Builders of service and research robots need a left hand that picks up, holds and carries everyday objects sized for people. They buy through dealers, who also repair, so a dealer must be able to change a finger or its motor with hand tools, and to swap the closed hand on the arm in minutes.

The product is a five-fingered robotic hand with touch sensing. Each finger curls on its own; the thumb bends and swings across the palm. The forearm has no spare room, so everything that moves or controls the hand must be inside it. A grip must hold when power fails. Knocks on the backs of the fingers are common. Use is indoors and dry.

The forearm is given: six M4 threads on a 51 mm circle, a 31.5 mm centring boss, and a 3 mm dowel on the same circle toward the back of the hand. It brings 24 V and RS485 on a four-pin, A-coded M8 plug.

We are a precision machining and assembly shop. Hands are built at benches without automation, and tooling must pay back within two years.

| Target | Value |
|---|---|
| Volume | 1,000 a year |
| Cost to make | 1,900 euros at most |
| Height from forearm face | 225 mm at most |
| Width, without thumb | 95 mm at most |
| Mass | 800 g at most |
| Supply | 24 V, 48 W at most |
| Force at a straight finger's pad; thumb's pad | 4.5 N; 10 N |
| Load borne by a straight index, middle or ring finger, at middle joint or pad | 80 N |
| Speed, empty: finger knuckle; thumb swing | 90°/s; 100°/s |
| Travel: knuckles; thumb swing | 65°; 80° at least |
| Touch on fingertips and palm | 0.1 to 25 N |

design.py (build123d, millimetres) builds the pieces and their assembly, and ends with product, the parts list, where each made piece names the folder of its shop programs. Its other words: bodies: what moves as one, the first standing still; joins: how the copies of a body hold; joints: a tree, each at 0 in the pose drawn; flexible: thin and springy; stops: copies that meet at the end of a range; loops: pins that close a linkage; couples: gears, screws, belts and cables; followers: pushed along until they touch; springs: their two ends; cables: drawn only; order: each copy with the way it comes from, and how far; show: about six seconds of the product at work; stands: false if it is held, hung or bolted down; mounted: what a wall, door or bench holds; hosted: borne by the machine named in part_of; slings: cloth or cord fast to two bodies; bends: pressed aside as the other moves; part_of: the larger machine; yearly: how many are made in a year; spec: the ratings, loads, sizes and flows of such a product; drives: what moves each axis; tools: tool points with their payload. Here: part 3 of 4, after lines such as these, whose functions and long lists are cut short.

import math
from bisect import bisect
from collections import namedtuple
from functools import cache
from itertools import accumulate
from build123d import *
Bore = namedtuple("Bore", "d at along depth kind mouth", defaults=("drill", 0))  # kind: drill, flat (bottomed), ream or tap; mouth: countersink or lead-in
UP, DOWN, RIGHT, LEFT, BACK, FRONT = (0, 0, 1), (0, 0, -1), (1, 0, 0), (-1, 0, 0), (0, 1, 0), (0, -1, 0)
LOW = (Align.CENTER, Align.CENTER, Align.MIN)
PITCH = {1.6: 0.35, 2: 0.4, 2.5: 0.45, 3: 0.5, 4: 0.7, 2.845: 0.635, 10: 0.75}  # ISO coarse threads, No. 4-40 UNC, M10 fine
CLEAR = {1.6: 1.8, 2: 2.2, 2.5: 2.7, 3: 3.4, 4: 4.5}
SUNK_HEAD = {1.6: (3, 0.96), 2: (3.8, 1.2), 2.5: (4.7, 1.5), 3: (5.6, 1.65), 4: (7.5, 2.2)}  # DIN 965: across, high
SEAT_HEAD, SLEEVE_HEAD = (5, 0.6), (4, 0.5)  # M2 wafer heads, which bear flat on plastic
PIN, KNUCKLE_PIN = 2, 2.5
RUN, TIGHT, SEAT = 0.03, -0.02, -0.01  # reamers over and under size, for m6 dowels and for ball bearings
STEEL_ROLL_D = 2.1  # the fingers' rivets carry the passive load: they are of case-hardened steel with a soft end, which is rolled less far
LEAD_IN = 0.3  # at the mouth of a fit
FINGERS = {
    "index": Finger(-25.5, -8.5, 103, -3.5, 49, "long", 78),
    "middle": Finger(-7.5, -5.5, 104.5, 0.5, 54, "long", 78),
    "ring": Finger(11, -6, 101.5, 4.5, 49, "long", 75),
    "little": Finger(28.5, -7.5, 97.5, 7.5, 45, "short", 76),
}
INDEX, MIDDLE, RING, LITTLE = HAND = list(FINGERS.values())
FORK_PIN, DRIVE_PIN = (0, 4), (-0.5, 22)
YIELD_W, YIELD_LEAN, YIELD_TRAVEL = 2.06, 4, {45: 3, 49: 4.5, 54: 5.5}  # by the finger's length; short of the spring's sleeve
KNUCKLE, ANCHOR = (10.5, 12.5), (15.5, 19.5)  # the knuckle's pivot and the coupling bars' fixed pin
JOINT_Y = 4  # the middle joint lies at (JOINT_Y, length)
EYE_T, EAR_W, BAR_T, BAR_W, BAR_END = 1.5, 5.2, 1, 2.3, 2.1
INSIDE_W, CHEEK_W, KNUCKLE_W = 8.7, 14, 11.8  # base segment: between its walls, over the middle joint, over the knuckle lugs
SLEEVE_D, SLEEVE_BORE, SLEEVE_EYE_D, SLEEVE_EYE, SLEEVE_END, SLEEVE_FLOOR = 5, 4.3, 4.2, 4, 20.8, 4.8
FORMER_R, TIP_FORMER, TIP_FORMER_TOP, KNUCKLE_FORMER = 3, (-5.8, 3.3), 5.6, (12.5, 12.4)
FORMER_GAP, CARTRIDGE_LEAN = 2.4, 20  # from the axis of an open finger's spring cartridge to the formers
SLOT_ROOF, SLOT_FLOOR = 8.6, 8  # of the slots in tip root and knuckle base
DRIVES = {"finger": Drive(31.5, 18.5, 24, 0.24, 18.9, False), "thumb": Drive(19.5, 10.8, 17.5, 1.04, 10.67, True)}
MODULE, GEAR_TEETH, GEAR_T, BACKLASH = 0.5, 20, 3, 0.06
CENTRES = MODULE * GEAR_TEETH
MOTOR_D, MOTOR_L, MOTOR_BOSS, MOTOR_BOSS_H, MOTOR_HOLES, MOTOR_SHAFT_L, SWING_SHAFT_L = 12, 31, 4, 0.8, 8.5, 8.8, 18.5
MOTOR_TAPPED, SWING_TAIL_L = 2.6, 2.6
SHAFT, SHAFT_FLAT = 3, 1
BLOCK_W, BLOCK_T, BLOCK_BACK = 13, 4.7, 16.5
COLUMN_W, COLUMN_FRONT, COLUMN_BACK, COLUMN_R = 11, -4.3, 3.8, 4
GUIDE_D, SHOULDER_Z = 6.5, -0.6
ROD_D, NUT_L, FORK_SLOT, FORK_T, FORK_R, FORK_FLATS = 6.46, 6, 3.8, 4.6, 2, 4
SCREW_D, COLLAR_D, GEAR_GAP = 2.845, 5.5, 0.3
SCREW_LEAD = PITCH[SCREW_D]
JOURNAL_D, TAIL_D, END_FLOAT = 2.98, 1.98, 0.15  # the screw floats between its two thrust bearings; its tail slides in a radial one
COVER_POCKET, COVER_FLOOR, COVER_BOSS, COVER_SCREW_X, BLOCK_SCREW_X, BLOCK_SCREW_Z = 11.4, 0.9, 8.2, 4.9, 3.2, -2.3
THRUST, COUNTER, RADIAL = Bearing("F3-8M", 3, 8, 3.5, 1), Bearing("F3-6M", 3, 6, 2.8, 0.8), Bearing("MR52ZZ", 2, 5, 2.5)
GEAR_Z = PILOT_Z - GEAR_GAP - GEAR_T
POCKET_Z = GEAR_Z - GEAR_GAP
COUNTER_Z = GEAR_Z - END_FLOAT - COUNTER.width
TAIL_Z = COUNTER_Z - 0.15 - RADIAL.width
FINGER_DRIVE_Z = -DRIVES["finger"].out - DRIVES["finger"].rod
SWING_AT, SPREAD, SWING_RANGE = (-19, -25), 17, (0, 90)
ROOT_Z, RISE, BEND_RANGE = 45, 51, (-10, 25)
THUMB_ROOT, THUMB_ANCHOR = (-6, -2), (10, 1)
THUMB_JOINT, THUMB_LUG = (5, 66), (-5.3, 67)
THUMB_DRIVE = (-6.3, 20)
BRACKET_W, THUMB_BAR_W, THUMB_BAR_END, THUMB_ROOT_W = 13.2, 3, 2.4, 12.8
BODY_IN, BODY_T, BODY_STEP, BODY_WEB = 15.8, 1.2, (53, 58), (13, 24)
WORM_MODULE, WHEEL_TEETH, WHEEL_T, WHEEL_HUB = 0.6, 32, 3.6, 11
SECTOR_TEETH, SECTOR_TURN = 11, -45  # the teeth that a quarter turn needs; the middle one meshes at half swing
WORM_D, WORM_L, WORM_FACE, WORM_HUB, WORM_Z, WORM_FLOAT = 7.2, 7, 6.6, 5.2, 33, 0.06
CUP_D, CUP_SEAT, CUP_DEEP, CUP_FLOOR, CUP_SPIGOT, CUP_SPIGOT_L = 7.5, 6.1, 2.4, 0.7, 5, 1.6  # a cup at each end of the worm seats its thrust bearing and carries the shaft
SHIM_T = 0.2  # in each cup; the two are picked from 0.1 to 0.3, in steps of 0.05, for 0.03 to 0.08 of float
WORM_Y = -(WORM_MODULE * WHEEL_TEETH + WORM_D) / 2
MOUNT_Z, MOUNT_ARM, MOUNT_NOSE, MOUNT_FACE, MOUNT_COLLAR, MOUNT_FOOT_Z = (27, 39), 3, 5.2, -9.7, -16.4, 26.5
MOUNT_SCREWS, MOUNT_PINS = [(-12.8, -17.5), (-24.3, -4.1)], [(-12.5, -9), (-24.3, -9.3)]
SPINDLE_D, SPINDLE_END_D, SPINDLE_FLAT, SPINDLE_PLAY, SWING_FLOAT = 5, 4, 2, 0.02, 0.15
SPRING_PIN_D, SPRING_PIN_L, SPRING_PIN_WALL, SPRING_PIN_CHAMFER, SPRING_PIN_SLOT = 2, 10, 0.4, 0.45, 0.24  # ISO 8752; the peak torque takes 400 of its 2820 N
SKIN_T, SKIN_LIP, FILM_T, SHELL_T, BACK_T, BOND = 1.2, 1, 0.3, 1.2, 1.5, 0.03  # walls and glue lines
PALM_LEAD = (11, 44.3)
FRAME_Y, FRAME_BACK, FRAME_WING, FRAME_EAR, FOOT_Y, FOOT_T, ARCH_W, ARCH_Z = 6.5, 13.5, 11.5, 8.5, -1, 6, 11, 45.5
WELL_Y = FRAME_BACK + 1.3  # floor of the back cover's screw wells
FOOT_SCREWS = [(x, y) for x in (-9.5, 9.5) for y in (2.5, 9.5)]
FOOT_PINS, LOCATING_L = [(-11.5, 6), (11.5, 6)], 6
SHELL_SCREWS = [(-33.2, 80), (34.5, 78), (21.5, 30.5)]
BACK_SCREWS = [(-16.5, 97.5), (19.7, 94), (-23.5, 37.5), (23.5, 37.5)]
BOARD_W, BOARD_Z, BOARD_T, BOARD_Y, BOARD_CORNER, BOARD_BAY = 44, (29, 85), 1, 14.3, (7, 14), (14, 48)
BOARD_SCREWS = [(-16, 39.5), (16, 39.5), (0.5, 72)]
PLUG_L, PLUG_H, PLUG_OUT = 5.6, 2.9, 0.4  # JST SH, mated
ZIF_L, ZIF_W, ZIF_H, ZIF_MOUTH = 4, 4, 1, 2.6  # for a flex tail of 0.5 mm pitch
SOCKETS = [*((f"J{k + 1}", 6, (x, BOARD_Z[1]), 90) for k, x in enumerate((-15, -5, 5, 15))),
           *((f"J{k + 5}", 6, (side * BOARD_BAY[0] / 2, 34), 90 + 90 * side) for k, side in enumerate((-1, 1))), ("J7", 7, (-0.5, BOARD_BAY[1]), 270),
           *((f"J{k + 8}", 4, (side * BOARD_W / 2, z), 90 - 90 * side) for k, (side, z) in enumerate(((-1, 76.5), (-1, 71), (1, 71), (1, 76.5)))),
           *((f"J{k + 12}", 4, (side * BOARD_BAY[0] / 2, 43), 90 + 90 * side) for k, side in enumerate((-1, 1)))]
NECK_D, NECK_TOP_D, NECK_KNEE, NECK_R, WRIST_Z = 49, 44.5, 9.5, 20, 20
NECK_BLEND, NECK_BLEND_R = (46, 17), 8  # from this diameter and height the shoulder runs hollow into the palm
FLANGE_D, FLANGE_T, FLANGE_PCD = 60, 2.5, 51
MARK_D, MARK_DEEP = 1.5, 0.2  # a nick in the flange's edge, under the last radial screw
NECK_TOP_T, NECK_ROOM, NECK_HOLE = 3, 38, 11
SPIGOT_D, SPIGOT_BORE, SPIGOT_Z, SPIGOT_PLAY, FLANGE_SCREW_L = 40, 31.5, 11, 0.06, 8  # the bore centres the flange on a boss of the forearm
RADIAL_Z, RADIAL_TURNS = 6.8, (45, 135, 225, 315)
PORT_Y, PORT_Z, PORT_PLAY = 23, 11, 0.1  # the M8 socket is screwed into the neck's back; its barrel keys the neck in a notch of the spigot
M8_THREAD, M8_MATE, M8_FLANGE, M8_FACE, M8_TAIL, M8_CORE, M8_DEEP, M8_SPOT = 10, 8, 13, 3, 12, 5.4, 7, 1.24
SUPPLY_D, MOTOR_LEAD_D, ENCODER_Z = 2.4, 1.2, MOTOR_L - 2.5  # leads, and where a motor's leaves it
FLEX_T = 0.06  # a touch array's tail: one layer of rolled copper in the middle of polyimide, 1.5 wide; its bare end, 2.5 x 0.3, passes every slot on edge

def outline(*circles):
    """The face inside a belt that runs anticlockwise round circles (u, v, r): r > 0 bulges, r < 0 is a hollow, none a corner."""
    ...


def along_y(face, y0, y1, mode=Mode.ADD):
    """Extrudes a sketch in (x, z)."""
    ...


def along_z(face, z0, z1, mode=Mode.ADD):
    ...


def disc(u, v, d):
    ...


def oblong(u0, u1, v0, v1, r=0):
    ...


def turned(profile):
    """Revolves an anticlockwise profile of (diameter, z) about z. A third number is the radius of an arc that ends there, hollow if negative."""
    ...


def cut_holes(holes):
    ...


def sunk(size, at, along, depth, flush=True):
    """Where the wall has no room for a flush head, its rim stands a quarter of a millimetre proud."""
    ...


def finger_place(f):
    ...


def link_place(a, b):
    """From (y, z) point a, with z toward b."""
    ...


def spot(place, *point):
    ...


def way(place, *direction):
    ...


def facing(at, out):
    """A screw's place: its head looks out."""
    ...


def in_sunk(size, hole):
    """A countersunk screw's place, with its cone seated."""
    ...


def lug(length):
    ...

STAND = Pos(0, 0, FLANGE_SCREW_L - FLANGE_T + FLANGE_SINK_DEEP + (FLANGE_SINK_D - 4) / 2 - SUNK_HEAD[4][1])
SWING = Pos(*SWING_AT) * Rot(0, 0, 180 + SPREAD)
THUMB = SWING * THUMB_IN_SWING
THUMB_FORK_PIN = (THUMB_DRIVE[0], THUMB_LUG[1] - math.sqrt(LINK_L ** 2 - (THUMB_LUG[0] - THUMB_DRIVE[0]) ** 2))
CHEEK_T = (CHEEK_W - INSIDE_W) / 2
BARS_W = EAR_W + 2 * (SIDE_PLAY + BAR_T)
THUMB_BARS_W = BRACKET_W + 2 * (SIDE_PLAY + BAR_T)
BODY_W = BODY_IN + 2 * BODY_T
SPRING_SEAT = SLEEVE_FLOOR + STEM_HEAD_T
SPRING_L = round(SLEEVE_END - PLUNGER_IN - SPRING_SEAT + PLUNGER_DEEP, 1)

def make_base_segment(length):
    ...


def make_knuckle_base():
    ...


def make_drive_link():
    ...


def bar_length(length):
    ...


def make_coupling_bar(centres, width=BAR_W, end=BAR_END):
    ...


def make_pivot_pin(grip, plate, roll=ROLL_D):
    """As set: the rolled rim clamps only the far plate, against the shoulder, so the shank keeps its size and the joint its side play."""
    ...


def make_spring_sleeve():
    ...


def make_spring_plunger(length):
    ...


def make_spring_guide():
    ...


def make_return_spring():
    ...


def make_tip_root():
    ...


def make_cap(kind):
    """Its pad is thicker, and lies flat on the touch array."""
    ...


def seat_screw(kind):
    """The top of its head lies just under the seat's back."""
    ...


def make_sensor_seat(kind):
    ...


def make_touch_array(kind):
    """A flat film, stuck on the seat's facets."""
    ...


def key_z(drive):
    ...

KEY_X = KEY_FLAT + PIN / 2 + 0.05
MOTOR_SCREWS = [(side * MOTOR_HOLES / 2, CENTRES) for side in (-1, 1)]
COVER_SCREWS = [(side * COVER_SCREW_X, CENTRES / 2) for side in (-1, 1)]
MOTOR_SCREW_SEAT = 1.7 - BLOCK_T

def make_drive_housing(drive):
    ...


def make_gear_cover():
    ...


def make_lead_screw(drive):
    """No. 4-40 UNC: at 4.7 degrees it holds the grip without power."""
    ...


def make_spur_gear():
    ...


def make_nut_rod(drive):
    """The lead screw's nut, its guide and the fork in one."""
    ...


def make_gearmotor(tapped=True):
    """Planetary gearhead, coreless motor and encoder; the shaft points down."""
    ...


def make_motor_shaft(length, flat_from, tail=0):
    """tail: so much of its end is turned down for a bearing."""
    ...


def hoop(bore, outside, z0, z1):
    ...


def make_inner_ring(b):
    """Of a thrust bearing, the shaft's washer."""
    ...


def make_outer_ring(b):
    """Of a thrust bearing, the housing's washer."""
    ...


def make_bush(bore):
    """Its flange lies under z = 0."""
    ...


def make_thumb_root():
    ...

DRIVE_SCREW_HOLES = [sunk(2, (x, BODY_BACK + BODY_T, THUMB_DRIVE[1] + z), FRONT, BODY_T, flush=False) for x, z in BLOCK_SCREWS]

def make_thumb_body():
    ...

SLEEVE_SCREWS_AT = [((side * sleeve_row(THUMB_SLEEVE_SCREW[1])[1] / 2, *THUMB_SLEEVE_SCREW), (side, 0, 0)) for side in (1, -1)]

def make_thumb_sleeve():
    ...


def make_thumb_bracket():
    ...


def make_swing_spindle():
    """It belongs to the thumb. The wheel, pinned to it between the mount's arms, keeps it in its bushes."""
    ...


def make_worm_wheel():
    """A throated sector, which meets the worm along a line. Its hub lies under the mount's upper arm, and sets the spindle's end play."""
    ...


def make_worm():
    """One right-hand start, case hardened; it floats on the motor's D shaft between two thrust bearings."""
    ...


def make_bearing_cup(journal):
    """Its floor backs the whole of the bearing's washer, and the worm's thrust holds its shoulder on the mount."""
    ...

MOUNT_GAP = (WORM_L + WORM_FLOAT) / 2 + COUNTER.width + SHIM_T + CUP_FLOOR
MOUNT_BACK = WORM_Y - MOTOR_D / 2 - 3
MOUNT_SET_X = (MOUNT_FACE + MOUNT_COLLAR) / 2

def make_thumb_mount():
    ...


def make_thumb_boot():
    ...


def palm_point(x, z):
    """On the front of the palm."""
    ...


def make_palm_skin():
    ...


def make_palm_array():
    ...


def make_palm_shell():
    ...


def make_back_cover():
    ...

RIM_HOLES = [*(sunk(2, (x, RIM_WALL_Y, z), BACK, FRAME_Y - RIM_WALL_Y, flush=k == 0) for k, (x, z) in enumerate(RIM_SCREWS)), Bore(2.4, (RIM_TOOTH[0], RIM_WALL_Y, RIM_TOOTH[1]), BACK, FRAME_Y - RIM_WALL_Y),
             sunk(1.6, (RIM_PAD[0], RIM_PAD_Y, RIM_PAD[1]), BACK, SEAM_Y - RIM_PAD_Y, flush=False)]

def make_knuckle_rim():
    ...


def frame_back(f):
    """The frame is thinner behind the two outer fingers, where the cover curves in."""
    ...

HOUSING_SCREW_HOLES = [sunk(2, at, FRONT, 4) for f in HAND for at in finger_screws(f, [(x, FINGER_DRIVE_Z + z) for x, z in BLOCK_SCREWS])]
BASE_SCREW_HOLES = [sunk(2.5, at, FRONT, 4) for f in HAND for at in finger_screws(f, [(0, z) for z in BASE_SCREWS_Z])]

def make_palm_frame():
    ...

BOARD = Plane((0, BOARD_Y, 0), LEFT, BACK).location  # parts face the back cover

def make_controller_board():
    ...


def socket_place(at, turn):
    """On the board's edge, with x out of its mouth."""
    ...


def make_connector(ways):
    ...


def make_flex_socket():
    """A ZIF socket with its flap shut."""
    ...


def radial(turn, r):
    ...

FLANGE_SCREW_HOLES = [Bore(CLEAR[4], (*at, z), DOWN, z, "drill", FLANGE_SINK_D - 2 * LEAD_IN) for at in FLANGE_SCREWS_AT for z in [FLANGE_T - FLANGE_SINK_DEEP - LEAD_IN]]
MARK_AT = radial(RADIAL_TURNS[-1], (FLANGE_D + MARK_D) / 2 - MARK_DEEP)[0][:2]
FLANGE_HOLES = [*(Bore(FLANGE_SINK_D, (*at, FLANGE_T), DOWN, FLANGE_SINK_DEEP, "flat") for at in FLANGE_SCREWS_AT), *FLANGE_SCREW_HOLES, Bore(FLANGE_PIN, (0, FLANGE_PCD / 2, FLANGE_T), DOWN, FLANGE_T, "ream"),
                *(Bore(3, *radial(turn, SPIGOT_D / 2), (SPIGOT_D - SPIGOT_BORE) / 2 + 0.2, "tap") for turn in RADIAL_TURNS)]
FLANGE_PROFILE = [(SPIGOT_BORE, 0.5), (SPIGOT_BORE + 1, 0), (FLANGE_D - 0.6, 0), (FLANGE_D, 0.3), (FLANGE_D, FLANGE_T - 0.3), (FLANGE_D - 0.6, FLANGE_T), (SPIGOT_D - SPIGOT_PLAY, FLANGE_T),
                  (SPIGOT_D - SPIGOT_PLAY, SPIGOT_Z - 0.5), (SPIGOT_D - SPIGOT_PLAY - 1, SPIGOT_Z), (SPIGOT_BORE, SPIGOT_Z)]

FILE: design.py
KEYWAY_W, KEYWAY_Z = M8_THREAD + PORT_PLAY, PORT_Z - M8_THREAD / 2 - 0.5


def make_wrist_flange():
    with BuildPart() as flange:
        turned(FLANGE_PROFILE)
        along_y(oblong(-KEYWAY_W / 2, KEYWAY_W / 2, KEYWAY_Z, SPIGOT_Z), 0, SPIGOT_D, Mode.SUBTRACT)
        along_z(disc(*MARK_AT, MARK_D), 0, FLANGE_T, Mode.SUBTRACT)
        cut_holes(FLANGE_HOLES)
    return flange.part


def under_neck_top(frame_spots, mount_spots):
    return [(x, y, WRIST_Z - NECK_TOP_T) for x, y in frame_spots + [spot(SWING, *at, 0)[:2] for at in mount_spots]]


WRIST_SCREWS_AT, LOCATING_PINS_AT = under_neck_top(FOOT_SCREWS, MOUNT_SCREWS), under_neck_top(FOOT_PINS, MOUNT_PINS)
TOP_HOLES = [*(Bore(CLEAR[3], (x, y, WRIST_Z), DOWN, NECK_TOP_T) for x, y, _ in WRIST_SCREWS_AT), *(Bore(PIN + TIGHT, (x, y, WRIST_Z), DOWN, NECK_TOP_T, "ream", PIN + LEAD_IN) for x, y, _ in LOCATING_PINS_AT)]
RADIAL_HOLES = [sunk(3, *radial(turn, NECK_D / 2 - 0.15), (NECK_D - SPIGOT_D) / 2 + 0.2) for turn in RADIAL_TURNS]
PORT_HOLES = [Bore(M8_FLANGE + 0.5, (0, NECK_D / 2, PORT_Z), FRONT, NECK_D / 2 - PORT_Y, "flat"), Bore(M8_THREAD, (0, PORT_Y, PORT_Z), FRONT, 4.5, "tap")]
NECK_PROFILE = [(SPIGOT_D + 1, FLANGE_T), (NECK_D - 0.6, FLANGE_T), (NECK_D, FLANGE_T + 0.3), (NECK_D, NECK_KNEE), (*NECK_BLEND, NECK_R), (NECK_TOP_D, WRIST_Z, -NECK_BLEND_R), (NECK_HOLE, WRIST_Z),
                (NECK_HOLE, WRIST_Z - NECK_TOP_T), (NECK_ROOM, WRIST_Z - NECK_TOP_T), (SPIGOT_D, WRIST_Z - NECK_TOP_T - 1), (SPIGOT_D, FLANGE_T + 0.5)]


def make_wrist_neck():
    with BuildPart() as neck:
        turned(NECK_PROFILE)
        cut_holes(TOP_HOLES + RADIAL_HOLES + PORT_HOLES)
    return neck.part


def make_wrist_socket():
    with BuildPart() as socket:
        turned([(0, -M8_TAIL), (M8_THREAD, -M8_TAIL), (M8_THREAD, 0), (M8_FLANGE, 0), (M8_FLANGE, M8_FACE - 0.4), (M8_FLANGE - 0.8, M8_FACE), (M8_MATE, M8_FACE), (M8_MATE, M8_FACE - M8_DEEP), (M8_CORE, M8_FACE - M8_DEEP), (M8_CORE, M8_FACE - 0.5), (0, M8_FACE - 0.5)])
        with Locations((0, 0, M8_FACE - M8_DEEP)), GridLocations(2 * M8_SPOT, 2 * M8_SPOT, 2, 2):
            Cylinder(0.52, M8_DEEP, align=LOW, mode=Mode.SUBTRACT)
    return socket.part


# ---------------------------------------------------------------- standard parts


def shank(d, length, point=0.12):
    return [(0, -length), (d * (1 - 2 * point), -length), (d, d * point - length)]


def cross_recess(d, top):
    for turn in (0, 90):
        with Locations(Rot(0, 0, turn)):
            add(Solid.extrude(Plane.YZ.offset(-0.1 * d) * outline((-0.15 * d, top - 0.5 * d), (0.15 * d, top - 0.5 * d), (0.55 * d, top), (-0.55 * d, top)), (0.2 * d, 0, 0)), mode=Mode.SUBTRACT)


def make_sunk_screw(d, length):
    head, high = SUNK_HEAD[d]
    with BuildPart() as screw:
        turned([*shank(d, length), (d, -high), (head, (head - d) / 2 - high), (head, 0), (0, 0)])
        cross_recess(d, 0)
    return screw.part


def make_wafer_screw(d, length, head, high):
    with BuildPart() as screw:
        turned([*shank(d, length), (d, 0), (head, 0), (head, high - 0.15), (head - 0.3, high), (0, high)])
        cross_recess(d, high)
    return screw.part


def make_pan_screw(d, length, head=4, high=1.6, point=0.12):
    with BuildPart() as screw:
        turned([*shank(d, length, point), (d, 0), (head, 0), (head, 0.45 * high), (0.85 * head, 0.8 * high), (0.6 * head, high), (0, high)])
        cross_recess(d, high)
    return screw.part


def hex_socket(flats, top, depth):
    with BuildSketch() as key:
        RegularPolygon(flats / 2, 6, major_radius=False)
    along_z(key.face(), top - depth, top, Mode.SUBTRACT)


def make_cap_screw(d, length):
    head, flats = {1.6: (3, 1.5), 3: (5.5, 2.5)}[d]
    with BuildPart() as screw:
        turned([*shank(d, length), (d, 0), (head, 0), (head, 0.9 * d), (head - 0.2 * d, d), (0, d)])
        hex_socket(flats, d, 0.55 * d)
    return screw.part


def make_set_screw(d, length):
    with BuildPart() as screw:
        turned([*shank(d, length), (d, 0), (0, 0)])
        hex_socket({2.5: 1.3, 3: 1.5}[d], 0, 0.4 * d)
    return screw.part


def make_dowel(d, length):
    with BuildPart() as dowel:
        Cylinder(d / 2, length, align=LOW)
        chamfer(dowel.edges().filter_by(GeomType.CIRCLE), 0.1 * d)
    return dowel.part


def make_spring_pin():
    with BuildPart() as pin:
        Cylinder(SPRING_PIN_D / 2, SPRING_PIN_L)
        chamfer(pin.edges().filter_by(GeomType.CIRCLE), SPRING_PIN_CHAMFER, SPRING_PIN_WALL / 2)
        Cylinder(SPRING_PIN_D / 2 - SPRING_PIN_WALL, SPRING_PIN_L, mode=Mode.SUBTRACT)
        with Locations((0, -SPRING_PIN_D / 2)):
            Box(SPRING_PIN_SLOT, SPRING_PIN_D, SPRING_PIN_L, mode=Mode.SUBTRACT)
    return pin.part


def make_shim():
    with BuildPart() as shim:
        hoop(COUNTER.bore + 0.06, COUNTER.outside, 0, SHIM_T)
    return shim.part


# ---------------------------------------------------------------- assembly

AT_FINGER = [finger_place(f) for f in HAND]
AT_TIP = [*(finger_place(f) * Pos(0, JOINT_Y, f.length) for f in HAND), THUMB * Pos(0, *THUMB_JOINT)]
AT_DRIVE = [*(place * Pos(0, 0, FINGER_DRIVE_Z) for place in AT_FINGER), THUMB * Pos(0, *THUMB_DRIVE)]
AT_WORM = SWING * Pos(0, WORM_Y, WORM_Z) * Rot(0, -90, 0)  # z toward the motor
AT_WHEEL = SWING * Rot(0, 0, SECTOR_TURN)
AT_SOCKET = facing((0, PORT_Y, PORT_Z), BACK)
TIP_KINDS = [*(f.tip for f in HAND), "thumb"]
SIDEWAYS = Rot(0, 90, 0)


def at_pin(place, at, length=0):
    return place * Pos(-length / 2, *at) * SIDEWAYS


def at_rivet(place, at, side):
    """Its flat head lies toward that side in x."""
    return place * Pos(0, *at) * Rot(0, -90 * side, 0)


def at_bars(place, a, b, width):
    """The bar toward -x has its free eye at a, the other at b."""
    return [place * Pos((BAR_T - width) / 2, 0, 0) * link_place(b, a) * Rot(0, 0, 180), place * Pos((width - BAR_T) / 2, 0, 0) * link_place(a, b)]


def at_sleeve(f):
    return finger_place(f) * link_place(lug(f.length), KNUCKLE)


def copies(shape, places):
    return [STAND * place * shape for place in places]


if __name__ == "__main__":
    finger, thumb = DRIVES["finger"], DRIVES["thumb"]
    bars = lambda *fingers: copies(make_coupling_bar(bar_length(fingers[0].length)), [p for f in fingers for p in at_bars(finger_place(f), ANCHOR, lug(f.length), BARS_W)])
    plungers = lambda *fingers: copies(make_spring_plunger(fingers[0].length), [finger_place(f) * link_place(KNUCKLE, lug(f.length)) for f in fingers])
    at_motor = [place * Pos(0, CENTRES, 0) for place in AT_DRIVE]
    at_swing_motor = AT_WORM * Pos(0, 0, -MOUNT_FACE)
    at_thrust = [place * Pos(0, 0, SHOULDER_Z) * Rot(180, 0, 0) for place in AT_DRIVE]
    at_counter = [place * Pos(0, 0, COUNTER_Z) for place in AT_DRIVE]
    at_tail = [place * Pos(0, 0, TAIL_Z) for place in AT_DRIVE]
    at_cup = [AT_WORM * Rot(turn, 0, 0) * Pos(0, 0, -MOUNT_GAP) for turn in (0, 180)]
    at_worm_bearing = [place * Pos(0, 0, CUP_FLOOR + SHIM_T) for place in at_cup]
    mesh = Rot(0, 0, 180 / GEAR_TEETH)
    motor, shaft = make_gearmotor(), make_motor_shaft(MOTOR_SHAFT_L, 2)
    assembly = Compound(children=[
        STAND * make_wrist_flange(),  # Wrist flange-1
        STAND * make_wrist_neck(),  # Wrist neck-1

        STAND * make_palm_frame(),  # Palm frame-1
        STAND * make_knuckle_rim(),  # Knuckle rim-1
        STAND * make_back_cover(),  # Back cover-1
        STAND * make_palm_shell(),  # Palm shell-1
        STAND * make_palm_array(),  # Palm array-1
        STAND * make_palm_skin(),  # Palm skin-1
        STAND * make_thumb_boot(),  # Thumb boot-1
        STAND * BOARD * make_controller_board(),  # Controller board-1
        *copies(make_connector(6), [socket_place(at, turn) for _, ways, at, turn in SOCKETS if ways == 6]),  # Power connector
        *copies(make_connector(7), [socket_place(at, turn) for _, ways, at, turn in SOCKETS if ways == 7]),  # Supply connector
        *copies(make_flex_socket(), [socket_place(at, turn) for _, ways, at, turn in SOCKETS if ways == 4]),  # Sensor connector
        STAND * AT_SOCKET * make_wrist_socket(),  # Wrist socket-1
        *copies(make_dowel(PIN, LOCATING_L), [Pos(*at) for at in LOCATING_PINS_AT]),  # Locating pin
        *copies(make_knuckle_base(), AT_FINGER),  # Knuckle base
        *copies(make_base_segment(INDEX.length), AT_FINGER[0::2]),  # Base segment
        STAND * AT_FINGER[1] * make_base_segment(MIDDLE.length),  # Long base segment-1
        STAND * AT_FINGER[3] * make_base_segment(LITTLE.length),  # Short base segment-1
        *bars(INDEX, RING),  # Coupling bar
        *bars(MIDDLE),  # Long coupling bar
        *bars(LITTLE),  # Short coupling bar
        *plungers(INDEX, RING),  # Spring plunger
        *plungers(MIDDLE),  # Long spring plunger
        *plungers(LITTLE),  # Short spring plunger
        *copies(make_spring_sleeve(), map(at_sleeve, HAND)),  # Spring sleeve
        *copies(make_spring_guide(), [at_sleeve(f) * Pos(0, 0, SLEEVE_FLOOR) for f in HAND]),  # Spring guide
        *copies(make_return_spring(), [at_sleeve(f) * Pos(0, 0, SPRING_SEAT) for f in HAND]),  # Return spring
        *copies(make_tip_root(), AT_TIP[:4]),  # Tip root
        *copies(make_sensor_seat("long"), AT_TIP[:3]),  # Sensor seat
        *copies(make_touch_array("long"), AT_TIP[:3]),  # Touch array
        *copies(make_cap("long"), AT_TIP[:3]),  # Finger cap
        STAND * AT_TIP[3] * make_sensor_seat("short"),  # Short sensor seat-1
        STAND * AT_TIP[3] * make_touch_array("short"),  # Short touch array-1
        STAND * AT_TIP[3] * make_cap("short"),  # Short finger cap-1
        STAND * AT_TIP[4] * make_thumb_root(),  # Thumb root-1
        STAND * AT_TIP[4] * make_sensor_seat("thumb"),  # Thumb sensor seat-1
        STAND * AT_TIP[4] * make_touch_array("thumb"),  # Thumb touch array-1
        STAND * AT_TIP[4] * make_cap("thumb"),  # Thumb cap-1
        *copies(make_wafer_screw(2, 5, *SEAT_HEAD), [place * facing(seat_screw(kind), BACK) * Pos(0, 0, -SEAT_HEAD[1]) for place, kind in zip(AT_TIP, TIP_KINDS)]),  # Seat screw
        *copies(make_drive_link(), [*(place * link_place(FORK_PIN, DRIVE_PIN) for place in AT_FINGER), THUMB * link_place(THUMB_FORK_PIN, THUMB_LUG) * Rot(0, 0, 180)]),  # Drive link
        *copies(make_pivot_pin(BARS_W, BAR_T, STEEL_ROLL_D), [at_rivet(finger_place(f), at, side) for f in HAND for at, side in ((ANCHOR, -1), (lug(f.length), 1))]),  # Bar pin
        *copies(make_pivot_pin(CHEEK_W, CHEEK_T, STEEL_ROLL_D), [at_rivet(place, (0, 0), 1) for place in AT_TIP[:4]]),  # Joint pin
        *copies(make_dowel(KNUCKLE_PIN, 12), [at_pin(place, KNUCKLE, 12) for place in AT_FINGER]),  # Knuckle pin
        *copies(make_dowel(PIN, 12), [at_pin(place, DRIVE_PIN, 12) for place in AT_FINGER]),  # Drive pin
        *copies(make_dowel(PIN, 6), [*(at_pin(place, FORK_PIN, 6) for place in AT_FINGER), at_pin(THUMB, THUMB_FORK_PIN, 6)]),  # Fork pin
        *copies(make_drive_housing(finger), AT_DRIVE[:4]),  # Drive housing
        *copies(make_lead_screw(finger), AT_DRIVE[:4]),  # Lead screw
        *copies(make_nut_rod(finger), AT_FINGER),  # Nut rod
        STAND * AT_DRIVE[4] * make_drive_housing(thumb),  # Thumb drive housing-1
        STAND * AT_DRIVE[4] * make_lead_screw(thumb),  # Thumb lead screw-1
        STAND * THUMB * Pos(0, THUMB_FORK_PIN[0], THUMB_FORK_PIN[1] - FORK_PIN[1]) * make_nut_rod(thumb),  # Thumb nut rod-1
        *copies(make_dowel(PIN, 6), [place * facing((KEY_X, COLUMN_BACK - 0.2, key_z(drive)), FRONT) for place, drive in zip(AT_DRIVE, [finger] * 4 + [thumb])]),  # Key pin
        *copies(make_gear_cover(), AT_DRIVE),  # Gear cover
        *copies(make_spur_gear(), [place * Pos(0, 0, GEAR_Z) * turn for drive, engine in zip(AT_DRIVE, at_motor) for place, turn in ((drive, Location()), (engine, mesh))]),  # Spur gear
        *copies(motor, at_motor[:4]),  # Finger motor
        *copies(shaft, [place * mesh for place in at_motor[:4]]),  # Finger motor shaft
        STAND * at_motor[4] * motor,  # Thumb motor-1
        STAND * at_motor[4] * mesh * shaft,  # Thumb motor shaft-1
        *copies(make_outer_ring(THRUST), at_thrust),  # Thrust bearing outer
        *copies(make_inner_ring(THRUST), at_thrust),  # Thrust bearing inner
        *copies(make_outer_ring(COUNTER), at_counter),  # Counter bearing outer
        *copies(make_inner_ring(COUNTER), at_counter),  # Counter bearing inner
        *copies(make_outer_ring(RADIAL), at_tail),  # Tail bearing outer
        *copies(make_inner_ring(RADIAL), at_tail),  # Tail bearing inner
        *copies(make_cap_screw(1.6, 5), [place * facing((*at, MOTOR_SCREW_SEAT), DOWN) for place in AT_DRIVE for at in MOTOR_SCREWS]),  # Motor screw
        *copies(make_cap_screw(1.6, 8), [place * facing((*at, POCKET_Z - COVER_FLOOR), DOWN) for place in AT_DRIVE for at in COVER_SCREWS]),  # Gear cover screw
        STAND * THUMB * make_thumb_body(),  # Thumb body-1
        STAND * THUMB * make_thumb_sleeve(),  # Thumb sleeve-1
        *copies(make_coupling_bar(math.dist(THUMB_ANCHOR, THUMB_LUG), THUMB_BAR_W, THUMB_BAR_END), at_bars(THUMB, THUMB_LUG, THUMB_ANCHOR, THUMB_BARS_W)),  # Thumb bar
        *copies(make_pivot_pin(THUMB_BARS_W, BAR_T), [at_rivet(THUMB, THUMB_ANCHOR, 1), at_rivet(THUMB, THUMB_LUG, -1)]),  # Thumb pin
        STAND * at_rivet(THUMB, THUMB_JOINT, -1) * make_pivot_pin(THUMB_BARS_W, BODY_T),  # Thumb joint pin-1
        STAND * at_rivet(THUMB, THUMB_ROOT, -1) * make_pivot_pin(BODY_W, BODY_T),  # Thumb root pin-1
        *copies(make_sunk_screw(2, 5), [THUMB * in_sunk(2, hole) for hole in DRIVE_SCREW_HOLES]),  # Thumb drive screw
        *copies(make_wafer_screw(2, 3.5, *SLEEVE_HEAD), [THUMB * facing(*at) * Pos(0, 0, -SLEEVE_HEAD[1]) for at in SLEEVE_SCREWS_AT]),  # Sleeve screw
        STAND * SWING * make_thumb_mount(),  # Thumb mount-1
        STAND * SWING * make_thumb_bracket(),  # Thumb bracket-1
        STAND * AT_WHEEL * make_swing_spindle(),  # Swing spindle-1
        STAND * AT_WHEEL * Pos(0, 0, WORM_Z) * make_worm_wheel(),  # Worm wheel-1
        STAND * AT_WHEEL * Pos(0, 0, WORM_Z) * SIDEWAYS * make_spring_pin(),  # Wheel pin-1
        STAND * SWING * facing((MOUNT_SET_X, MOUNT_BACK, WORM_Z), FRONT) * make_set_screw(2.5, 3),  # Motor set screw-1
        STAND * AT_WORM * Rot(0, 0, 90) * make_worm(),  # Worm-1
        STAND * at_swing_motor * make_gearmotor(tapped=False),  # Swing motor-1
        STAND * at_swing_motor * Rot(0, 0, 90) * make_motor_shaft(SWING_SHAFT_L, 6, SWING_TAIL_L),  # Swing motor shaft-1
        *copies(make_outer_ring(COUNTER), at_worm_bearing),  # Worm bearing outer
        *copies(make_inner_ring(COUNTER), at_worm_bearing),  # Worm bearing inner
        *copies(make_shim(), [place * Pos(0, 0, CUP_FLOOR) for place in at_cup]),  # Worm shim
        STAND * at_cup[0] * make_bearing_cup(TAIL_D),  # Tail cup-1
        STAND * at_cup[1] * make_bearing_cup(SHAFT),  # Motor cup-1
        STAND * SWING * Pos(0, 0, MOUNT_Z[1]) * Rot(180, 0, 0) * make_bush(SPINDLE_D),  # Upper swing bush-1
        STAND * SWING * Pos(0, 0, MOUNT_Z[0]) * make_bush(SPINDLE_END_D),  # Lower swing bush-1
        *copies(make_sunk_screw(2, 6), [in_sunk(2, hole) for hole in HOUSING_SCREW_HOLES]),  # Housing screw
        *copies(make_sunk_screw(2.5, 8), [in_sunk(2.5, hole) for hole in BASE_SCREW_HOLES]),  # Knuckle screw
        *copies(make_sunk_screw(2, 6), [in_sunk(2, hole) for hole in RIM_HOLES[:3]]),  # Rim screw
        STAND * facing(RIM_HOLES[3].at, FRONT) * make_pan_screw(2.2, 9.5, 4.2, 1.8, 0.4),  # Rim top screw-1
        STAND * in_sunk(1.6, RIM_HOLES[4]) * make_sunk_screw(1.6, 8),  # Rim side screw-1
        *copies(make_pan_screw(2.2, 9.5, 4.2, 1.8, 0.4), [facing((x, FRAME_EAR, z), BACK) for x, z in SHELL_SCREWS]),  # Shell screw
        *copies(make_pan_screw(2, 5), [facing((x, WELL_Y, z), BACK) for x, z in BACK_SCREWS]),  # Back cover screw
        *copies(make_pan_screw(2, 5), [facing((x, BOARD_Y + BOARD_T, z), BACK) for x, z in BOARD_SCREWS]),  # Board screw
        *copies(make_cap_screw(3, 8), [facing(at, DOWN) for at in WRIST_SCREWS_AT]),  # Wrist screw
        *copies(make_sunk_screw(3, 8), [in_sunk(3, hole) for hole in RADIAL_HOLES]),  # Neck screw
        *copies(make_sunk_screw(4, FLANGE_SCREW_L), [in_sunk(4, hole) for hole in FLANGE_SCREW_HOLES]),  # Flange screw
    ])


# ---------------------------------------------------------------- product

DIGITS = [*FINGERS, "thumb"]
STEEL, ALUMINIUM, PLASTIC, RUBBER = "stainless steel 304", "aluminium 6061-T6", "PC-ABS", "silicone"
GLOSS, ANODISED, MATT, MOULDED, BRIGHT = "#111114 paint", "#1b1b1e anodised", "#222226 rubber", "#1d1d20 plastic", "stainless steel"


def made(material, finish, *names, **more):
    return {name: {"folder": name.lower().replace(" ", "_"), "material": material, "finish": finish, **more} for name in names}


def thread(d, start, end, male=False):
    return {"male": male, "d": d, "pitch": PITCH[d], "from": list(start), "to": list(end)}


def sunk_screw(d, length):
    return {"bought": f"DIN 965 M{d}x{length} countersunk screw", "material": "steel", "finish": "blackened steel", "threads": [thread(d, (0, 0, -SUNK_HEAD[d][1]), (0, 0, -length), True)]}


def wafer_screw(d, length, head, high):
    return {"bought": f"wafer head screw M{d}x{length}, head {head} x {high}, with nylon patch", "material": "steel", "finish": "blackened steel", "threads": [thread(d, (0, 0, 0), (0, 0, -length), True)]}


def dowel(d, length):
    return {"bought": f"hardened dowel pin ISO 8734 {d} m6 x {length}", "material": "bearing steel 100Cr6", "finish": "steel"}


def gearmotor(name, ratio, **more):
    unit = {"bought": f"coreless DC gear motor 12 mm, 12 V, 26000 rpm, 5.5 ohm, 80 uH, 4.3 mNm/A, {ratio}:1, with magnetic encoder", "material": "steel", "finish": "steel"}
    return {name: {**unit, "grams": 16, **more}, name + " shaft": unit}


def bearing(name, b, grams):
    bought = f"{'thrust ' * bool(b.washer)}ball bearing {b.name}, {b.bore} x {b.outside} x {b.width}"
    return {f"{name} {ring}": {"bought": bought, "material": "steel", "finish": "steel", "grams": grams * share} for ring, share in (("outer", 0.7), ("inner", 0.3))}


def bush(sizes):
    return {"bought": f"oil-filled sintered bronze bush {sizes}", "material": "sintered bronze", "finish": "bronze"}


def some(name, *numbers):
    return [f"{name}-{n}" for n in numbers]


def every(name, count):
    return some(name, *range(1, count + 1))


def pair(name, k):
    return some(name, 2 * k + 1, 2 * k + 2)


def rings(name, k):
    return [f"{name} outer-{k + 1}", f"{name} inner-{k + 1}"]


def by_length(name, k):
    """Index and ring finger share their pieces."""
    return [f"{name}-1", f"Long {name.lower()}-1", f"{name}-2", f"Short {name.lower()}-1"][k]


def by_tip(name, k):
    return [*every(name, 3), f"Short {name.lower()}-1", f"Thumb {name.lower().removeprefix('finger ')}-1"][k]


def by_drive(name, k):
    return [*every(name, 4), f"Thumb {name.lower().removeprefix('finger ')}-1"][k]


def bars_of(k):
    return [pair("Coupling bar", 0), pair("Long coupling bar", 0), pair("Coupling bar", 1), pair("Short coupling bar", 0), pair("Thumb bar", 0)][k]


def hinge(name, on, moves, place, at, axis=RIGHT, **more):
    return {"name": name, "type": "hinge", "on": on, "moves": moves, "at": spot(STAND * place, 0, *at), "axis": way(place, *axis), **more}


def slide(name, on, moves, place, at, **more):
    return {**hinge(name, on, moves, place, at, UP, **more), "type": "slide"}


def loop(a, b, place, at):
    return {"between": [a, b], "at": spot(STAND * place, 0, *at), "axis": way(place, *RIGHT)}


def put(names, direction=None, travel=0, place=Location()):
    return {"put": [names] if isinstance(names, str) else names, **({"from": way(place, *direction), "travel": travel} if direction else {})}


def group(name, *steps):
    return {"group": name, "steps": list(steps)}


bodies = {"palm": []}
joins, joints, loops, couples, followers, springs, stops, order = [], [], [], [], [], [], [], []
# Pivots, screws and gears are greased. Glue on a shaft is a retaining compound that lets go for service, and on rubber it is contact cement.
# Only screws between metal pieces take threadlocker, which would crack PC-ABS. Those through plastic go in dry, with a nylon patch, and press it with under 15 MPa:
# a seat's screw is tightened to 0.08 N m, those of thumb sleeve and back cover to 0.05 N m.

for k, digit in enumerate(DIGITS):
    n, drive, tip = k + 1, AT_DRIVE[k], AT_TIP[k]
    carrier, root = ("palm", f"Tip root-{n}") if k < 4 else ("thumb", "Thumb root-1")
    housing, screw, rod, motor, shaft = (by_drive(name, k) for name in ("Drive housing", "Lead screw", "Nut rod", "Finger motor", "Finger motor shaft"))
    seat, array, cap = (by_tip(name, k) for name in ("Sensor seat", "Touch array", "Finger cap"))
    wheel, pinion = pair("Spur gear", k)
    thrust, counter, tail = (rings(f"{name} bearing", k) for name in ("Thrust", "Counter", "Tail"))
    bodies.setdefault(carrier, []).extend([housing, motor, thrust[0], counter[0], tail[0], f"Key pin-{n}", f"Gear cover-{n}", *pair("Motor screw", k), *pair("Gear cover screw", k)])
    bodies |= {f"{digit} tip": [root, seat, array, cap, f"Seat screw-{n}"], f"{digit} link": [f"Drive link-{n}"], f"{digit} nut": [rod, f"Fork pin-{n}"],
               f"{digit} screw": [screw, wheel, thrust[1], counter[1], tail[1]], f"{digit} rotor": [shaft, pinion]}
    joins += [[f"Fork pin-{n}", rod, "press"], [f"Key pin-{n}", housing, "press"], [tail[0], f"Gear cover-{n}", "press"],
              [wheel, screw, "glue"], [pinion, shaft, "glue"], [array, seat, "glue"], [cap, seat, "snap"]]
    joints += [slide(f"{digit} nut", carrier, f"{digit} nut", drive, (0, 0)), hinge(f"{digit} screw", carrier, f"{digit} screw", drive, (0, 0), UP), hinge(f"{digit} motor", carrier, f"{digit} rotor", drive, (CENTRES, 0), UP)]
    couples += [{"follows": f"{digit} screw", "drive": f"{digit} nut", "ratio": -360 / SCREW_LEAD, "between": [screw, rod]}, {"follows": f"{digit} motor", "drive": f"{digit} screw", "ratio": -1, "between": [pinion, wheel]}]
    order += [group(f"{digit} gear cover", put(f"Gear cover-{n}"), put(tail, UP, 15, drive), put(counter, UP, 10, drive)),
              group(f"{digit} drive", put(housing), put(thrust, DOWN, 10, drive), put(screw, DOWN, 45, drive), put(rod, UP, 25, drive), put(f"Key pin-{n}", BACK, 20, drive), put([motor, shaft], UP, 45, drive),
                    put(pair("Motor screw", k), DOWN, 15, drive), put(wheel, DOWN, 10, drive), put(pinion, DOWN, 10, drive), put(f"@{digit} gear cover", DOWN, 10, drive), put(pair("Gear cover screw", k), DOWN, 15, drive)),
              group(f"{digit} tip", put(root), put(seat, UP, 25, tip), put(f"Seat screw-{n}", BACK, 15, tip), put(array, FRONT, 15, tip), put(cap, (0, -0.3, 1), 55, tip))]

for k, (digit, f) in enumerate(FINGERS.items()):
    n, place = k + 1, AT_FINGER[k]
    segment, plunger, (anchor_pin, lug_pin), bars = by_length("Base segment", k), by_length("Spring plunger", k), pair("Bar pin", k), bars_of(k)
    bodies |= {digit: [segment, f"Knuckle pin-{n}", f"Joint pin-{n}"], f"{digit} bars": [*bars, anchor_pin, lug_pin],
               f"{digit} plunger": [plunger], f"{digit} sleeve": [f"Spring sleeve-{n}", f"Spring guide-{n}", f"Return spring-{n}"]}
    bodies[f"{digit} link"] += [f"Drive pin-{n}"]
    stops += [{"joint": f"{digit} knuckle", "at": 0, "between": [segment, f"Knuckle base-{n}"]},
              *({"joint": f"{digit} drive pin.slide", "at": end, "between": [f"Drive pin-{n}", segment]} for end in (0, YIELD_TRAVEL[f.length])),
              *[{"joint": f"{digit} knuckle", "at": f.travel, "between": [f"Nut rod-{n}", f"Key pin-{n}"]}] * (f.travel == MIDDLE.travel)]
    followers += [{"joint": f"{digit} drive pin.slide", "between": [f"Drive pin-{n}", segment], "toward": -1}]
    joins += [[f"Knuckle pin-{n}", segment, "press"], [f"Drive pin-{n}", f"Drive link-{n}", "glue"], [f"Joint pin-{n}", segment, "stake"], [anchor_pin, bars[1], "stake"], [lug_pin, bars[0], "stake"]]
    joints += [hinge(f"{digit} knuckle", "palm", digit, place, KNUCKLE, range=[0, f.travel]), hinge(f"{digit} middle joint", digit, f"{digit} tip", place, (JOINT_Y, f.length)),
               hinge(f"{digit} anchor", "palm", f"{digit} bars", place, ANCHOR),
               {**hinge(f"{digit} drive pin", digit, f"{digit} link", place, DRIVE_PIN, way(Rot(-YIELD_LEAN, 0, 0), *UP)), "type": "turn-slide", "about": way(place, *RIGHT),
                "range": {"slide": [0, YIELD_TRAVEL[f.length]]}, "after": {f"{digit} knuckle": f.travel / 2}},
               hinge(f"{digit} plunger", digit, f"{digit} plunger", place, KNUCKLE), slide(f"{digit} sleeve", f"{digit} plunger", f"{digit} sleeve", at_sleeve(f), (0, 0))]
    loops += [loop(f"{digit} bars", f"{digit} tip", place, lug(f.length)), loop(f"{digit} link", f"{digit} nut", place, FORK_PIN), loop(f"{digit} sleeve", f"{digit} bars", place, lug(f.length))]
    springs += [{"copy": f"Return spring-{n}", "from": [f"{digit} sleeve", spot(STAND * at_sleeve(f), 0, 0, SPRING_SEAT)], "to": [f"{digit} plunger", spot(STAND * at_sleeve(f), 0, 0, SPRING_SEAT + SPRING_L)]}]
    order += [group(f"{digit} finger", put(f"Knuckle base-{n}"), put(bars[0], LEFT, 10, place), put(bars[1], RIGHT, 10, place), put(anchor_pin, LEFT, 15, place), put(plunger, DOWN, 20, at_sleeve(f)),
                    *(put(f"{name}-{n}", DOWN, 25, at_sleeve(f)) for name in ("Return spring", "Spring guide", "Spring sleeve")), put(segment, (0, -0.48, 1), 60, place), put(f"Knuckle pin-{n}", RIGHT, 15, place),
                    put(f"@{digit} tip", UP, 15, place), put([f"Joint pin-{n}", lug_pin], RIGHT, 20, place), put(f"Drive link-{n}", FRONT, 15, place), put(f"Drive pin-{n}", RIGHT, 15, place),
                    put(f"@{digit} drive", DOWN, 30, place), put(f"Fork pin-{n}", RIGHT, 15, place))]

cups, bushes = ["Tail cup-1", "Motor cup-1"], ["Upper swing bush-1", "Lower swing bush-1"]
connectors = [*every("Power connector", 6), "Supply connector-1", *every("Sensor connector", 6)]
bodies["thumb"] += ["Thumb body-1", "Thumb sleeve-1", "Thumb joint pin-1", "Thumb root pin-1", *every("Thumb drive screw", 2), *every("Sleeve screw", 2)]
bodies |= {"thumb bracket": ["Thumb bracket-1", "Swing spindle-1", "Worm wheel-1", "Wheel pin-1"],
           "thumb bars": [*bars_of(4), *every("Thumb pin", 2)], "worm": ["Worm-1", "Swing motor shaft-1", *every("Worm bearing inner", 2)]}
joins += [*([seated, "Thumb mount-1", "press"] for seated in bushes), *([cup, "Thumb mount-1", "glue"] for cup in cups), *([pin, "Wrist neck-1", "press"] for pin in every("Locating pin", 4)),
          ["Thumb joint pin-1", "Thumb body-1", "stake"], ["Thumb root pin-1", "Thumb body-1", "stake"],
          *([pin, bar, "stake"] for pin, bar in zip(every("Thumb pin", 2), bars_of(4))), ["Swing spindle-1", "Thumb bracket-1", "glue"], *(["Wheel pin-1", pinned, "press"] for pinned in ("Worm wheel-1", "Swing spindle-1")),
          ["Palm array-1", "Palm shell-1", "glue"], ["Palm skin-1", "Palm shell-1", "snap"], ["Thumb boot-1", "Palm shell-1", "glue"], ["Thumb boot-1", "Thumb sleeve-1", "glue"],
          *([connector, "Controller board-1", "solder"] for connector in connectors)]
joints += [hinge("thumb swing", "palm", "thumb bracket", SWING, (0, WORM_Z), UP, range=list(SWING_RANGE)), hinge("swing motor", "palm", "worm", AT_WORM, (0, 0), UP),
           hinge("thumb bend", "thumb bracket", "thumb", THUMB, THUMB_ROOT, range=list(BEND_RANGE)), hinge("thumb tip joint", "thumb", "thumb tip", THUMB, THUMB_JOINT),
           hinge("thumb anchor", "thumb bracket", "thumb bars", THUMB, THUMB_ANCHOR), hinge("thumb drive pin", "thumb bars", "thumb link", THUMB, THUMB_LUG)]
loops += [loop("thumb bars", "thumb tip", THUMB, THUMB_LUG), loop("thumb link", "thumb nut", THUMB, THUMB_FORK_PIN)]
stops += [{"joint": "thumb swing", "at": end, "between": ["Thumb bracket-1", "Thumb mount-1"]} for end in SWING_RANGE]
stops += [{"joint": "thumb bend", "at": end, "between": ["Thumb nut rod-1", "Key pin-5"]} for end in BEND_RANGE]
couples += [{"follows": "swing motor", "drive": "thumb swing", "ratio": WHEEL_TEETH, "between": ["Worm-1", "Worm wheel-1"]}]
joints.sort(key=lambda joint: {"palm": 0, "thumb bracket": 1}.get(joint["on"], 2 + joint["on"].endswith(("plunger", "bars"))))


def from_slot(names, k):
    """Into the mount's slot, then along the worm's axis toward that end."""
    return {"put": names, "path": [way(SWING, 3.5 if k else -3.5, 0, 0), way(SWING, 0, -15, 0)]}


order += [
    group("swing drive", put("Thumb mount-1"), put(bushes[0], UP, 8), put(bushes[1], DOWN, 8),
          *(from_slot(names, k) for k, cup in enumerate(cups) for names in ([cup], [f"Worm shim-{k + 1}"], rings("Worm bearing", k))), put("Worm-1", FRONT, 15, SWING), put(["Swing motor-1", "Swing motor shaft-1"], UP, 25, AT_WORM),
          put("Motor set screw-1", FRONT, 10, SWING), put("Worm wheel-1", BACK, 20, SWING)),
    group("thumb coupling", put("Thumb bracket-1"), put("Swing spindle-1", DOWN, 15), put(bars_of(4)[0], LEFT, 10, THUMB), put(bars_of(4)[1], RIGHT, 10, THUMB), put("Thumb pin-1", RIGHT, 20, THUMB)),
    group("thumb", put("Thumb body-1"), put("@thumb coupling", DOWN, 85, THUMB), put("Thumb root pin-1", LEFT, 25, THUMB), put("@thumb drive", FRONT, 30, THUMB),
          put(every("Thumb drive screw", 2), BACK, 10, THUMB), put("Drive link-5", FRONT, 15, THUMB), put("Fork pin-5", RIGHT, 15, THUMB), put("Thumb sleeve-1", UP, 75, THUMB),
          put("Sleeve screw-1", RIGHT, 10, THUMB), put("Sleeve screw-2", LEFT, 10, THUMB), put("@thumb tip", UP, 20, THUMB), put(["Thumb pin-2", "Thumb joint pin-1"], LEFT, 25, THUMB)),
    group("board", put("Controller board-1"), put(connectors, BACK, 10)),
    # The swing drive hangs in the pad's window until the neck is on. For service the pad comes off again with boot, thumb and swing drive in it
    group("palm pad", put("Palm shell-1"), put("Palm array-1", FRONT, 15), put("Palm skin-1", FRONT, 40), {"put": ["@swing drive"], "path": [[0, 0, 10], [3, 0, 0], [0, 45, 0]]}),
    group("neck", put("Wrist neck-1"), put(every("Locating pin", 4), UP, 10), put("Wrist socket-1", BACK, 20)),
    group("hand", put("Palm frame-1"), *(put(f"@{digit} finger", FRONT, 50) for digit in FINGERS), put(every("Housing screw", 8) + every("Knuckle screw", 8), BACK, 15),
          put("Knuckle rim-1", FRONT, 30), put(every("Rim screw", 3), FRONT, 30), put("@board", BACK, 15), put(every("Board screw", 3), BACK, 15),
          put("@palm pad", FRONT, 40), put(every("Shell screw", 3), BACK, 20), put("@neck", DOWN, 25), put(every("Wrist screw", 6), DOWN, 25),
          {"put": ["@thumb"], "path": [[0, 0, 13.5], [-15, -30, 0]]}, put("Wheel pin-1", LEFT, 15, AT_WHEEL), put("Thumb boot-1", UP, 110, THUMB),
          put("Back cover-1", BACK, 30), put(every("Back cover screw", 4), BACK, 20), put(["Rim top screw-1", "Rim side screw-1"], FRONT, 30)),
    # The flange stays on the arm; the closed hand goes on and off by four screws and its plug
    put("Wrist flange-1"), put(every("Flange screw", 6), UP, 15), put("@hand", UP, 25),
    *(put(f"Neck screw-{k + 1}", RIGHT, 15, Rot(0, 0, turn)) for k, turn in enumerate(RADIAL_TURNS)),
]


def stop(body, place, *point, heading=None):
    return body, Vector(spot(STAND * place, *point)), heading and Vector(way(place, *heading))


def in_palm(*point, heading=None):
    return stop("palm", Location(), *point, heading=heading)


def plug(reference):
    _, ways, at, turn = SOCKETS[int(reference[1:]) - 1]
    return stop("palm", socket_place(at, turn), *((PLUG_OUT, 0, PLUG_H / 2) if ways > 4 else (-0.2, 0, ZIF_H / 2)), heading=LEFT)


def cable(d, finish, *stops):
    headings = [given or (stops[k + 1][1] - point).normalized() + (point - stops[k - 1][1]).normalized() for k, (_, point, given) in enumerate(stops)]
    return {"d": d, "finish": finish, "through": [[body, tuple(point), tuple(heading.normalized())] for (body, point, _), heading in zip(stops, headings)]}


def on_former(body, place, centre, turn):
    return stop(body, place * Pos(0, *centre) * Rot(turn, 0, 0), 0, FORMER_R + FLEX_T, 0, heading=DOWN)


def finger_lead(k):
    """Stuck to the root of each former with the finger closed and 0.5 mm to spare, the tail runs free between them, behind the spring cartridge. It rolls on and off at 50 thicknesses' radius, and slides over nothing."""
    moving, f, place, tip = f"{DIGITS[k]} tip", HAND[k], AT_FINGER[k], AT_TIP[k]
    over = max(frame_back(f) + 0.9 - f.y, BLOCK_BACK + 3)
    return [stop(moving, tip, 0, -7, 8.9, heading=(0, 0.15, -1)), *(on_former(moving, tip, TIP_FORMER, turn) for turn in (48, CARTRIDGE_LEAN)), on_former("palm", place, KNUCKLE_FORMER, CARTRIDGE_LEAN),
            stop("palm", place, 0, over - 1.8, SLOT_FLOOR), stop("palm", place, 0, over - 0.4, 5.2), stop("palm", place, 0, over, 0.5)]


# Rails: 24 V 2 A comes from the host, whose stop button cuts it, over the M8 socket to J7, with the RS485 pair. Behind a fuse, a diode, a suppressor and a damper, which keep a hot plug under 30 V,
# a step-down converter gives 12 V 4 A to six H-bridges, and a second one 3.3 V 0.15 A to the controller, the encoders and the touch arrays.
# What braking motors give back, 0.2 J at most, goes into a bulk capacitor and a clamp that holds the 12 V rail under 17 V.
# Motors (with their encoders, six cores each): index J1, middle J2, ring J3, little J4, held to a mean of 0.73 A; thumb bend J5 and swing J6, held to 0.67 A.
# The controller regulates these means at 100 kHz, reading each current in the middle of its pulse. The ripple peaks at 0.92 A; the bridges trip only at 1.1 A, as a backstop.
# It keeps the sum of the currents under 3.6 A, homes the axes on their stops at a third of the limit, and ends a stall after a second.
# Touch arrays (four tracks each, on their own channels of an I2C switch and behind a resettable fuse): index J8, middle J9, ring J10, little J11, thumb J12, palm J13.
# Screws and worm lock themselves: there are no brakes.
MOTOR_WAYS = [[(-23, 13.2, 89.8), (-18, 16.4, 89.6)], [(-6.6, 15, 89.6)], [(9.1, 12.6, 88.9), (6.2, 16, 88.9)], [(25.4, 13.2, 85.8), (21.4, 16, 89.2), (16.8, 16.7, 88.8)]]
SENSOR_WAYS = [[(-28.6, 12.6, 92), (-25.4, 15, 81)], [(-11, 14.2, 93), (-20.5, 14, 86.8), (-24, 15.4, 82), (-25.2, 15.4, 74)],
               [(13.5, 14.2, 91), (20.7, 14, 86.6), (24, 15.4, 82), (25.4, 15.6, 74)], [(31.3, 12.5, 88), (26.2, 15, 80)]]

cables = [
    cable(SUPPLY_D, "black rubber", stop("palm", AT_SOCKET, 0, 0, -M8_TAIL, heading=DOWN), in_palm(0, 2.5, 19, heading=UP), in_palm(0, 5, 27), in_palm(0, 13, 37), plug("J7")),
    *(cable(MOTOR_LEAD_D, "red plastic", stop("palm", AT_DRIVE[k], 0, CENTRES + MOTOR_D / 2 - 0.3, ENCODER_Z, heading=BACK), *(in_palm(*p) for p in MOTOR_WAYS[k]), plug(f"J{k + 1}")) for k in range(4)),
    *(cable(FLEX_T, "black plastic", *finger_lead(k), *(in_palm(*p) for p in SENSOR_WAYS[k]), plug(f"J{k + 8}")) for k in range(4)),
    cable(MOTOR_LEAD_D, "red plastic", stop("thumb", THUMB, 4.6, -0.4, THUMB_DRIVE[1] + ENCODER_Z, heading=(0.2, -0.2, -1)), stop("thumb", THUMB, 5.6, -1.4, 40), stop("thumb", THUMB, 7.2, -0.2, 22), stop("thumb", THUMB, 7.2, -0.4, 14.5), stop("thumb", THUMB, 7.2, -4, 8.5),
          stop("thumb", THUMB, 3, -11.5, 3.5), in_palm(-13.5, -18, 46.5), in_palm(-6, -3, 42), in_palm(-3.2, 11, 34.5), plug("J5")),
    cable(FLEX_T, "black plastic", stop("thumb tip", AT_TIP[4], 0, -12.1, 5.3, heading=(0, 0.3, -1)), stop("thumb tip", AT_TIP[4], 0, -9.8, 3.9), stop("thumb tip", AT_TIP[4], 0, -7, 2.5), stop("thumb", THUMB, -1, -1.2, 60), stop("thumb", THUMB, -5.4, -1.4, 50),
          stop("thumb", THUMB, -7.2, -0.4, 22), stop("thumb", THUMB, -7.2, -0.6, 14.5), stop("thumb", THUMB, -7.2, -4.5, 8.5), stop("thumb", THUMB, -4, -12, 1.5), in_palm(-11.5, -20, 45), in_palm(-4, -3, 44), in_palm(-3.4, 12, 43), plug("J12")),
    cable(MOTOR_LEAD_D, "red plastic", stop("palm", AT_WORM, 3.5, -4.5, ENCODER_Z - MOUNT_FACE, heading=(0.35, -0.3, -1)), in_palm(5.3, 4.3, 37), in_palm(3.2, 11, 34), plug("J6")),
    cable(FLEX_T, "black plastic", in_palm(*(palm_point(*PALM_LEAD) + Vector(0, SKIN_T, 0)), heading=BACK), in_palm(6.5, -4, 43), in_palm(3.4, 12, 43), plug("J13")),
]

MOTOR_THREADS = [thread(1.6, (x, y - CENTRES, 0), (x, y - CENTRES, MOTOR_TAPPED)) for x, y in MOTOR_SCREWS]
FIST = {f"{digit} knuckle": f.travel for digit, f in FINGERS.items()}
OPEN = dict.fromkeys([*FIST, "thumb swing", "thumb bend"], 0)

product = {
    "name": "Five-finger linkage hand, left",
    "yearly": 1000,
    "pieces": {
        **made(ALUMINIUM, ANODISED, "Wrist flange", "Wrist neck", "Palm frame", "Drive housing", "Thumb drive housing", "Gear cover", "Thumb mount", "Thumb bracket"),
        **made("aluminium A356", "#47443f paint", "Knuckle rim"),
        **made(STEEL, GLOSS, "Base segment", "Long base segment", "Short base segment", "Thumb body"),
        **made("alloy steel 42CrMo4", "blackened steel", "Knuckle base", "Tip root", "Thumb root", "Drive link", "Swing spindle"),
        **made(STEEL, BRIGHT, "Coupling bar", "Long coupling bar", "Short coupling bar", "Thumb bar"),
        **made("spring steel", "steel", "Return spring"),
        **made("brass C260", "brass", "Spring guide"),
        **made("case-hardening steel 16MnCr5", "nickel", "Bar pin", "Joint pin", set=True),
        **made("nickel silver", "nickel", "Thumb pin", "Thumb joint pin", "Thumb root pin", set=True),
        **made("stainless steel 303", BRIGHT, "Spring sleeve", "Spring plunger", "Long spring plunger", "Short spring plunger"),
        **made("case-hardening steel 16MnCr5", "steel", "Worm"),
        **made(STEEL, BRIGHT, "Lead screw", threads=[thread(SCREW_D, (0, 0, 0), (0, 0, DRIVES["finger"].out + NUT_L), True)]),
        **made(STEEL, BRIGHT, "Thumb lead screw", threads=[thread(SCREW_D, (0, 0, 0), (0, 0, DRIVES["thumb"].out + NUT_L), True)]),
        **made("brass C360", "brass", "Nut rod", threads=[thread(SCREW_D, (0, 0, -DRIVES["finger"].rod), (0, 0, NUT_L - DRIVES["finger"].rod))]),
        **made("brass C360", "brass", "Thumb nut rod", threads=[thread(SCREW_D, (0, 0, -DRIVES["thumb"].rod), (0, 0, NUT_L - DRIVES["thumb"].rod))]),
        **made("phosphor bronze", "bronze", "Worm wheel", "Tail cup", "Motor cup"),
        **made("sintered steel", "steel", "Spur gear"),
        **made(PLASTIC, MOULDED, "Back cover", "Palm shell", "Thumb sleeve"),
        **made("PA6-GF30", MOULDED, "Sensor seat"),
        **made(PLASTIC, MOULDED, "Short sensor seat", "Thumb sensor seat"),
        **made(RUBBER, MATT, "Palm skin", "Finger cap", "Short finger cap", "Thumb cap"),
        **made("rubber CR", MATT, "Thumb boot"),
        **made("FR4", "green", "Controller board"),
        **{name: {"bought": f"flexible touch sensor array 0.1 to 25 N, 3.3 V I2C, {form}, with {FLEX_T} mm polyimide tail for a 4-way 0.5 mm socket", "material": "PET", "finish": "#b9772b plastic", "grams": grams}
           for name, form, grams in (("Touch array", "fingertip film", 0.2), ("Short touch array", "short fingertip film", 0.15), ("Thumb touch array", "thumb film", 0.2), ("Palm array", "palm film", 0.8))},
        **gearmotor("Finger motor", 13, threads=MOTOR_THREADS), **gearmotor("Thumb motor", 25, threads=MOTOR_THREADS), **gearmotor("Swing motor", 47),
        **bearing("Thrust bearing", THRUST, 0.9), **bearing("Counter bearing", COUNTER, 0.35), **bearing("Tail bearing", RADIAL, 0.2), **bearing("Worm bearing", COUNTER, 0.35),
        "Worm shim": {"bought": f"shim ring 3 x 6 x {SHIM_T}, steel, DIN 988", "material": "steel", "finish": "steel"},
        "Wheel pin": {"bought": "slotted spring pin ISO 8752 2 x 10, heavy duty, 2.82 kN", "material": "spring steel", "finish": "oiled spring steel", "grams": 0.146, "flexible": True},
        "Upper swing bush": bush("5 x 7 x 3.5, flanged"), "Lower swing bush": bush("4 x 7 x 3.5, flanged"),
        "Power connector": {"bought": "JST SH socket SM06B-SRSS-TB with plug, 6 ways, 1 A", "material": "PA6", "finish": "#ece6d2 plastic", "grams": 0.15},
        "Supply connector": {"bought": "JST SH socket SM07B-SRSS-TB with plug, 7 ways, 1 A", "material": "PA6", "finish": "#ece6d2 plastic", "grams": 0.17},
        "Sensor connector": {"bought": "ZIF socket Molex 503480-0400, 4 ways, 0.5 mm pitch, 0.5 A", "material": "PA6", "finish": "#ece6d2 plastic", "grams": 0.1},
        "Wrist socket": {"bought": "M8 A-coded panel socket, 4 poles, 30 V 4 A", "material": "brass", "finish": "nickel", "grams": 6, "threads": [thread(M8_THREAD, (0, 0, 0), (0, 0, -M8_TAIL), True)]},
        "Knuckle pin": dowel(KNUCKLE_PIN, 12), "Drive pin": dowel(PIN, 12), "Fork pin": dowel(PIN, 6), "Key pin": dowel(PIN, 6), "Locating pin": dowel(PIN, LOCATING_L),
        "Motor screw": {"bought": "ISO4762 M1.6x5"}, "Gear cover screw": {"bought": "ISO4762 M1.6x8"}, "Wrist screw": {"bought": "ISO4762 M3x8"},
        "Back cover screw": {"bought": "ISO7045 M2x5", "finish": "blackened steel"}, "Board screw": {"bought": "ISO7045 M2x5"},
        "Motor set screw": {"bought": "ISO4026 M2.5x3"},
        "Rim top screw": {"bought": "TAPPING 2.2x9.5"}, "Shell screw": {"bought": "TAPPING 2.2x9.5"},
        "Rim side screw": {**sunk_screw(1.6, 8), "bought": "countersunk thread-forming screw for plastics 1.6 x 8", "threads": [{**sunk_screw(1.6, 8)["threads"][0], "pitch": -0.65}]},
        "Seat screw": wafer_screw(2, 5, *SEAT_HEAD), "Sleeve screw": wafer_screw(2, 3.5, *SLEEVE_HEAD),
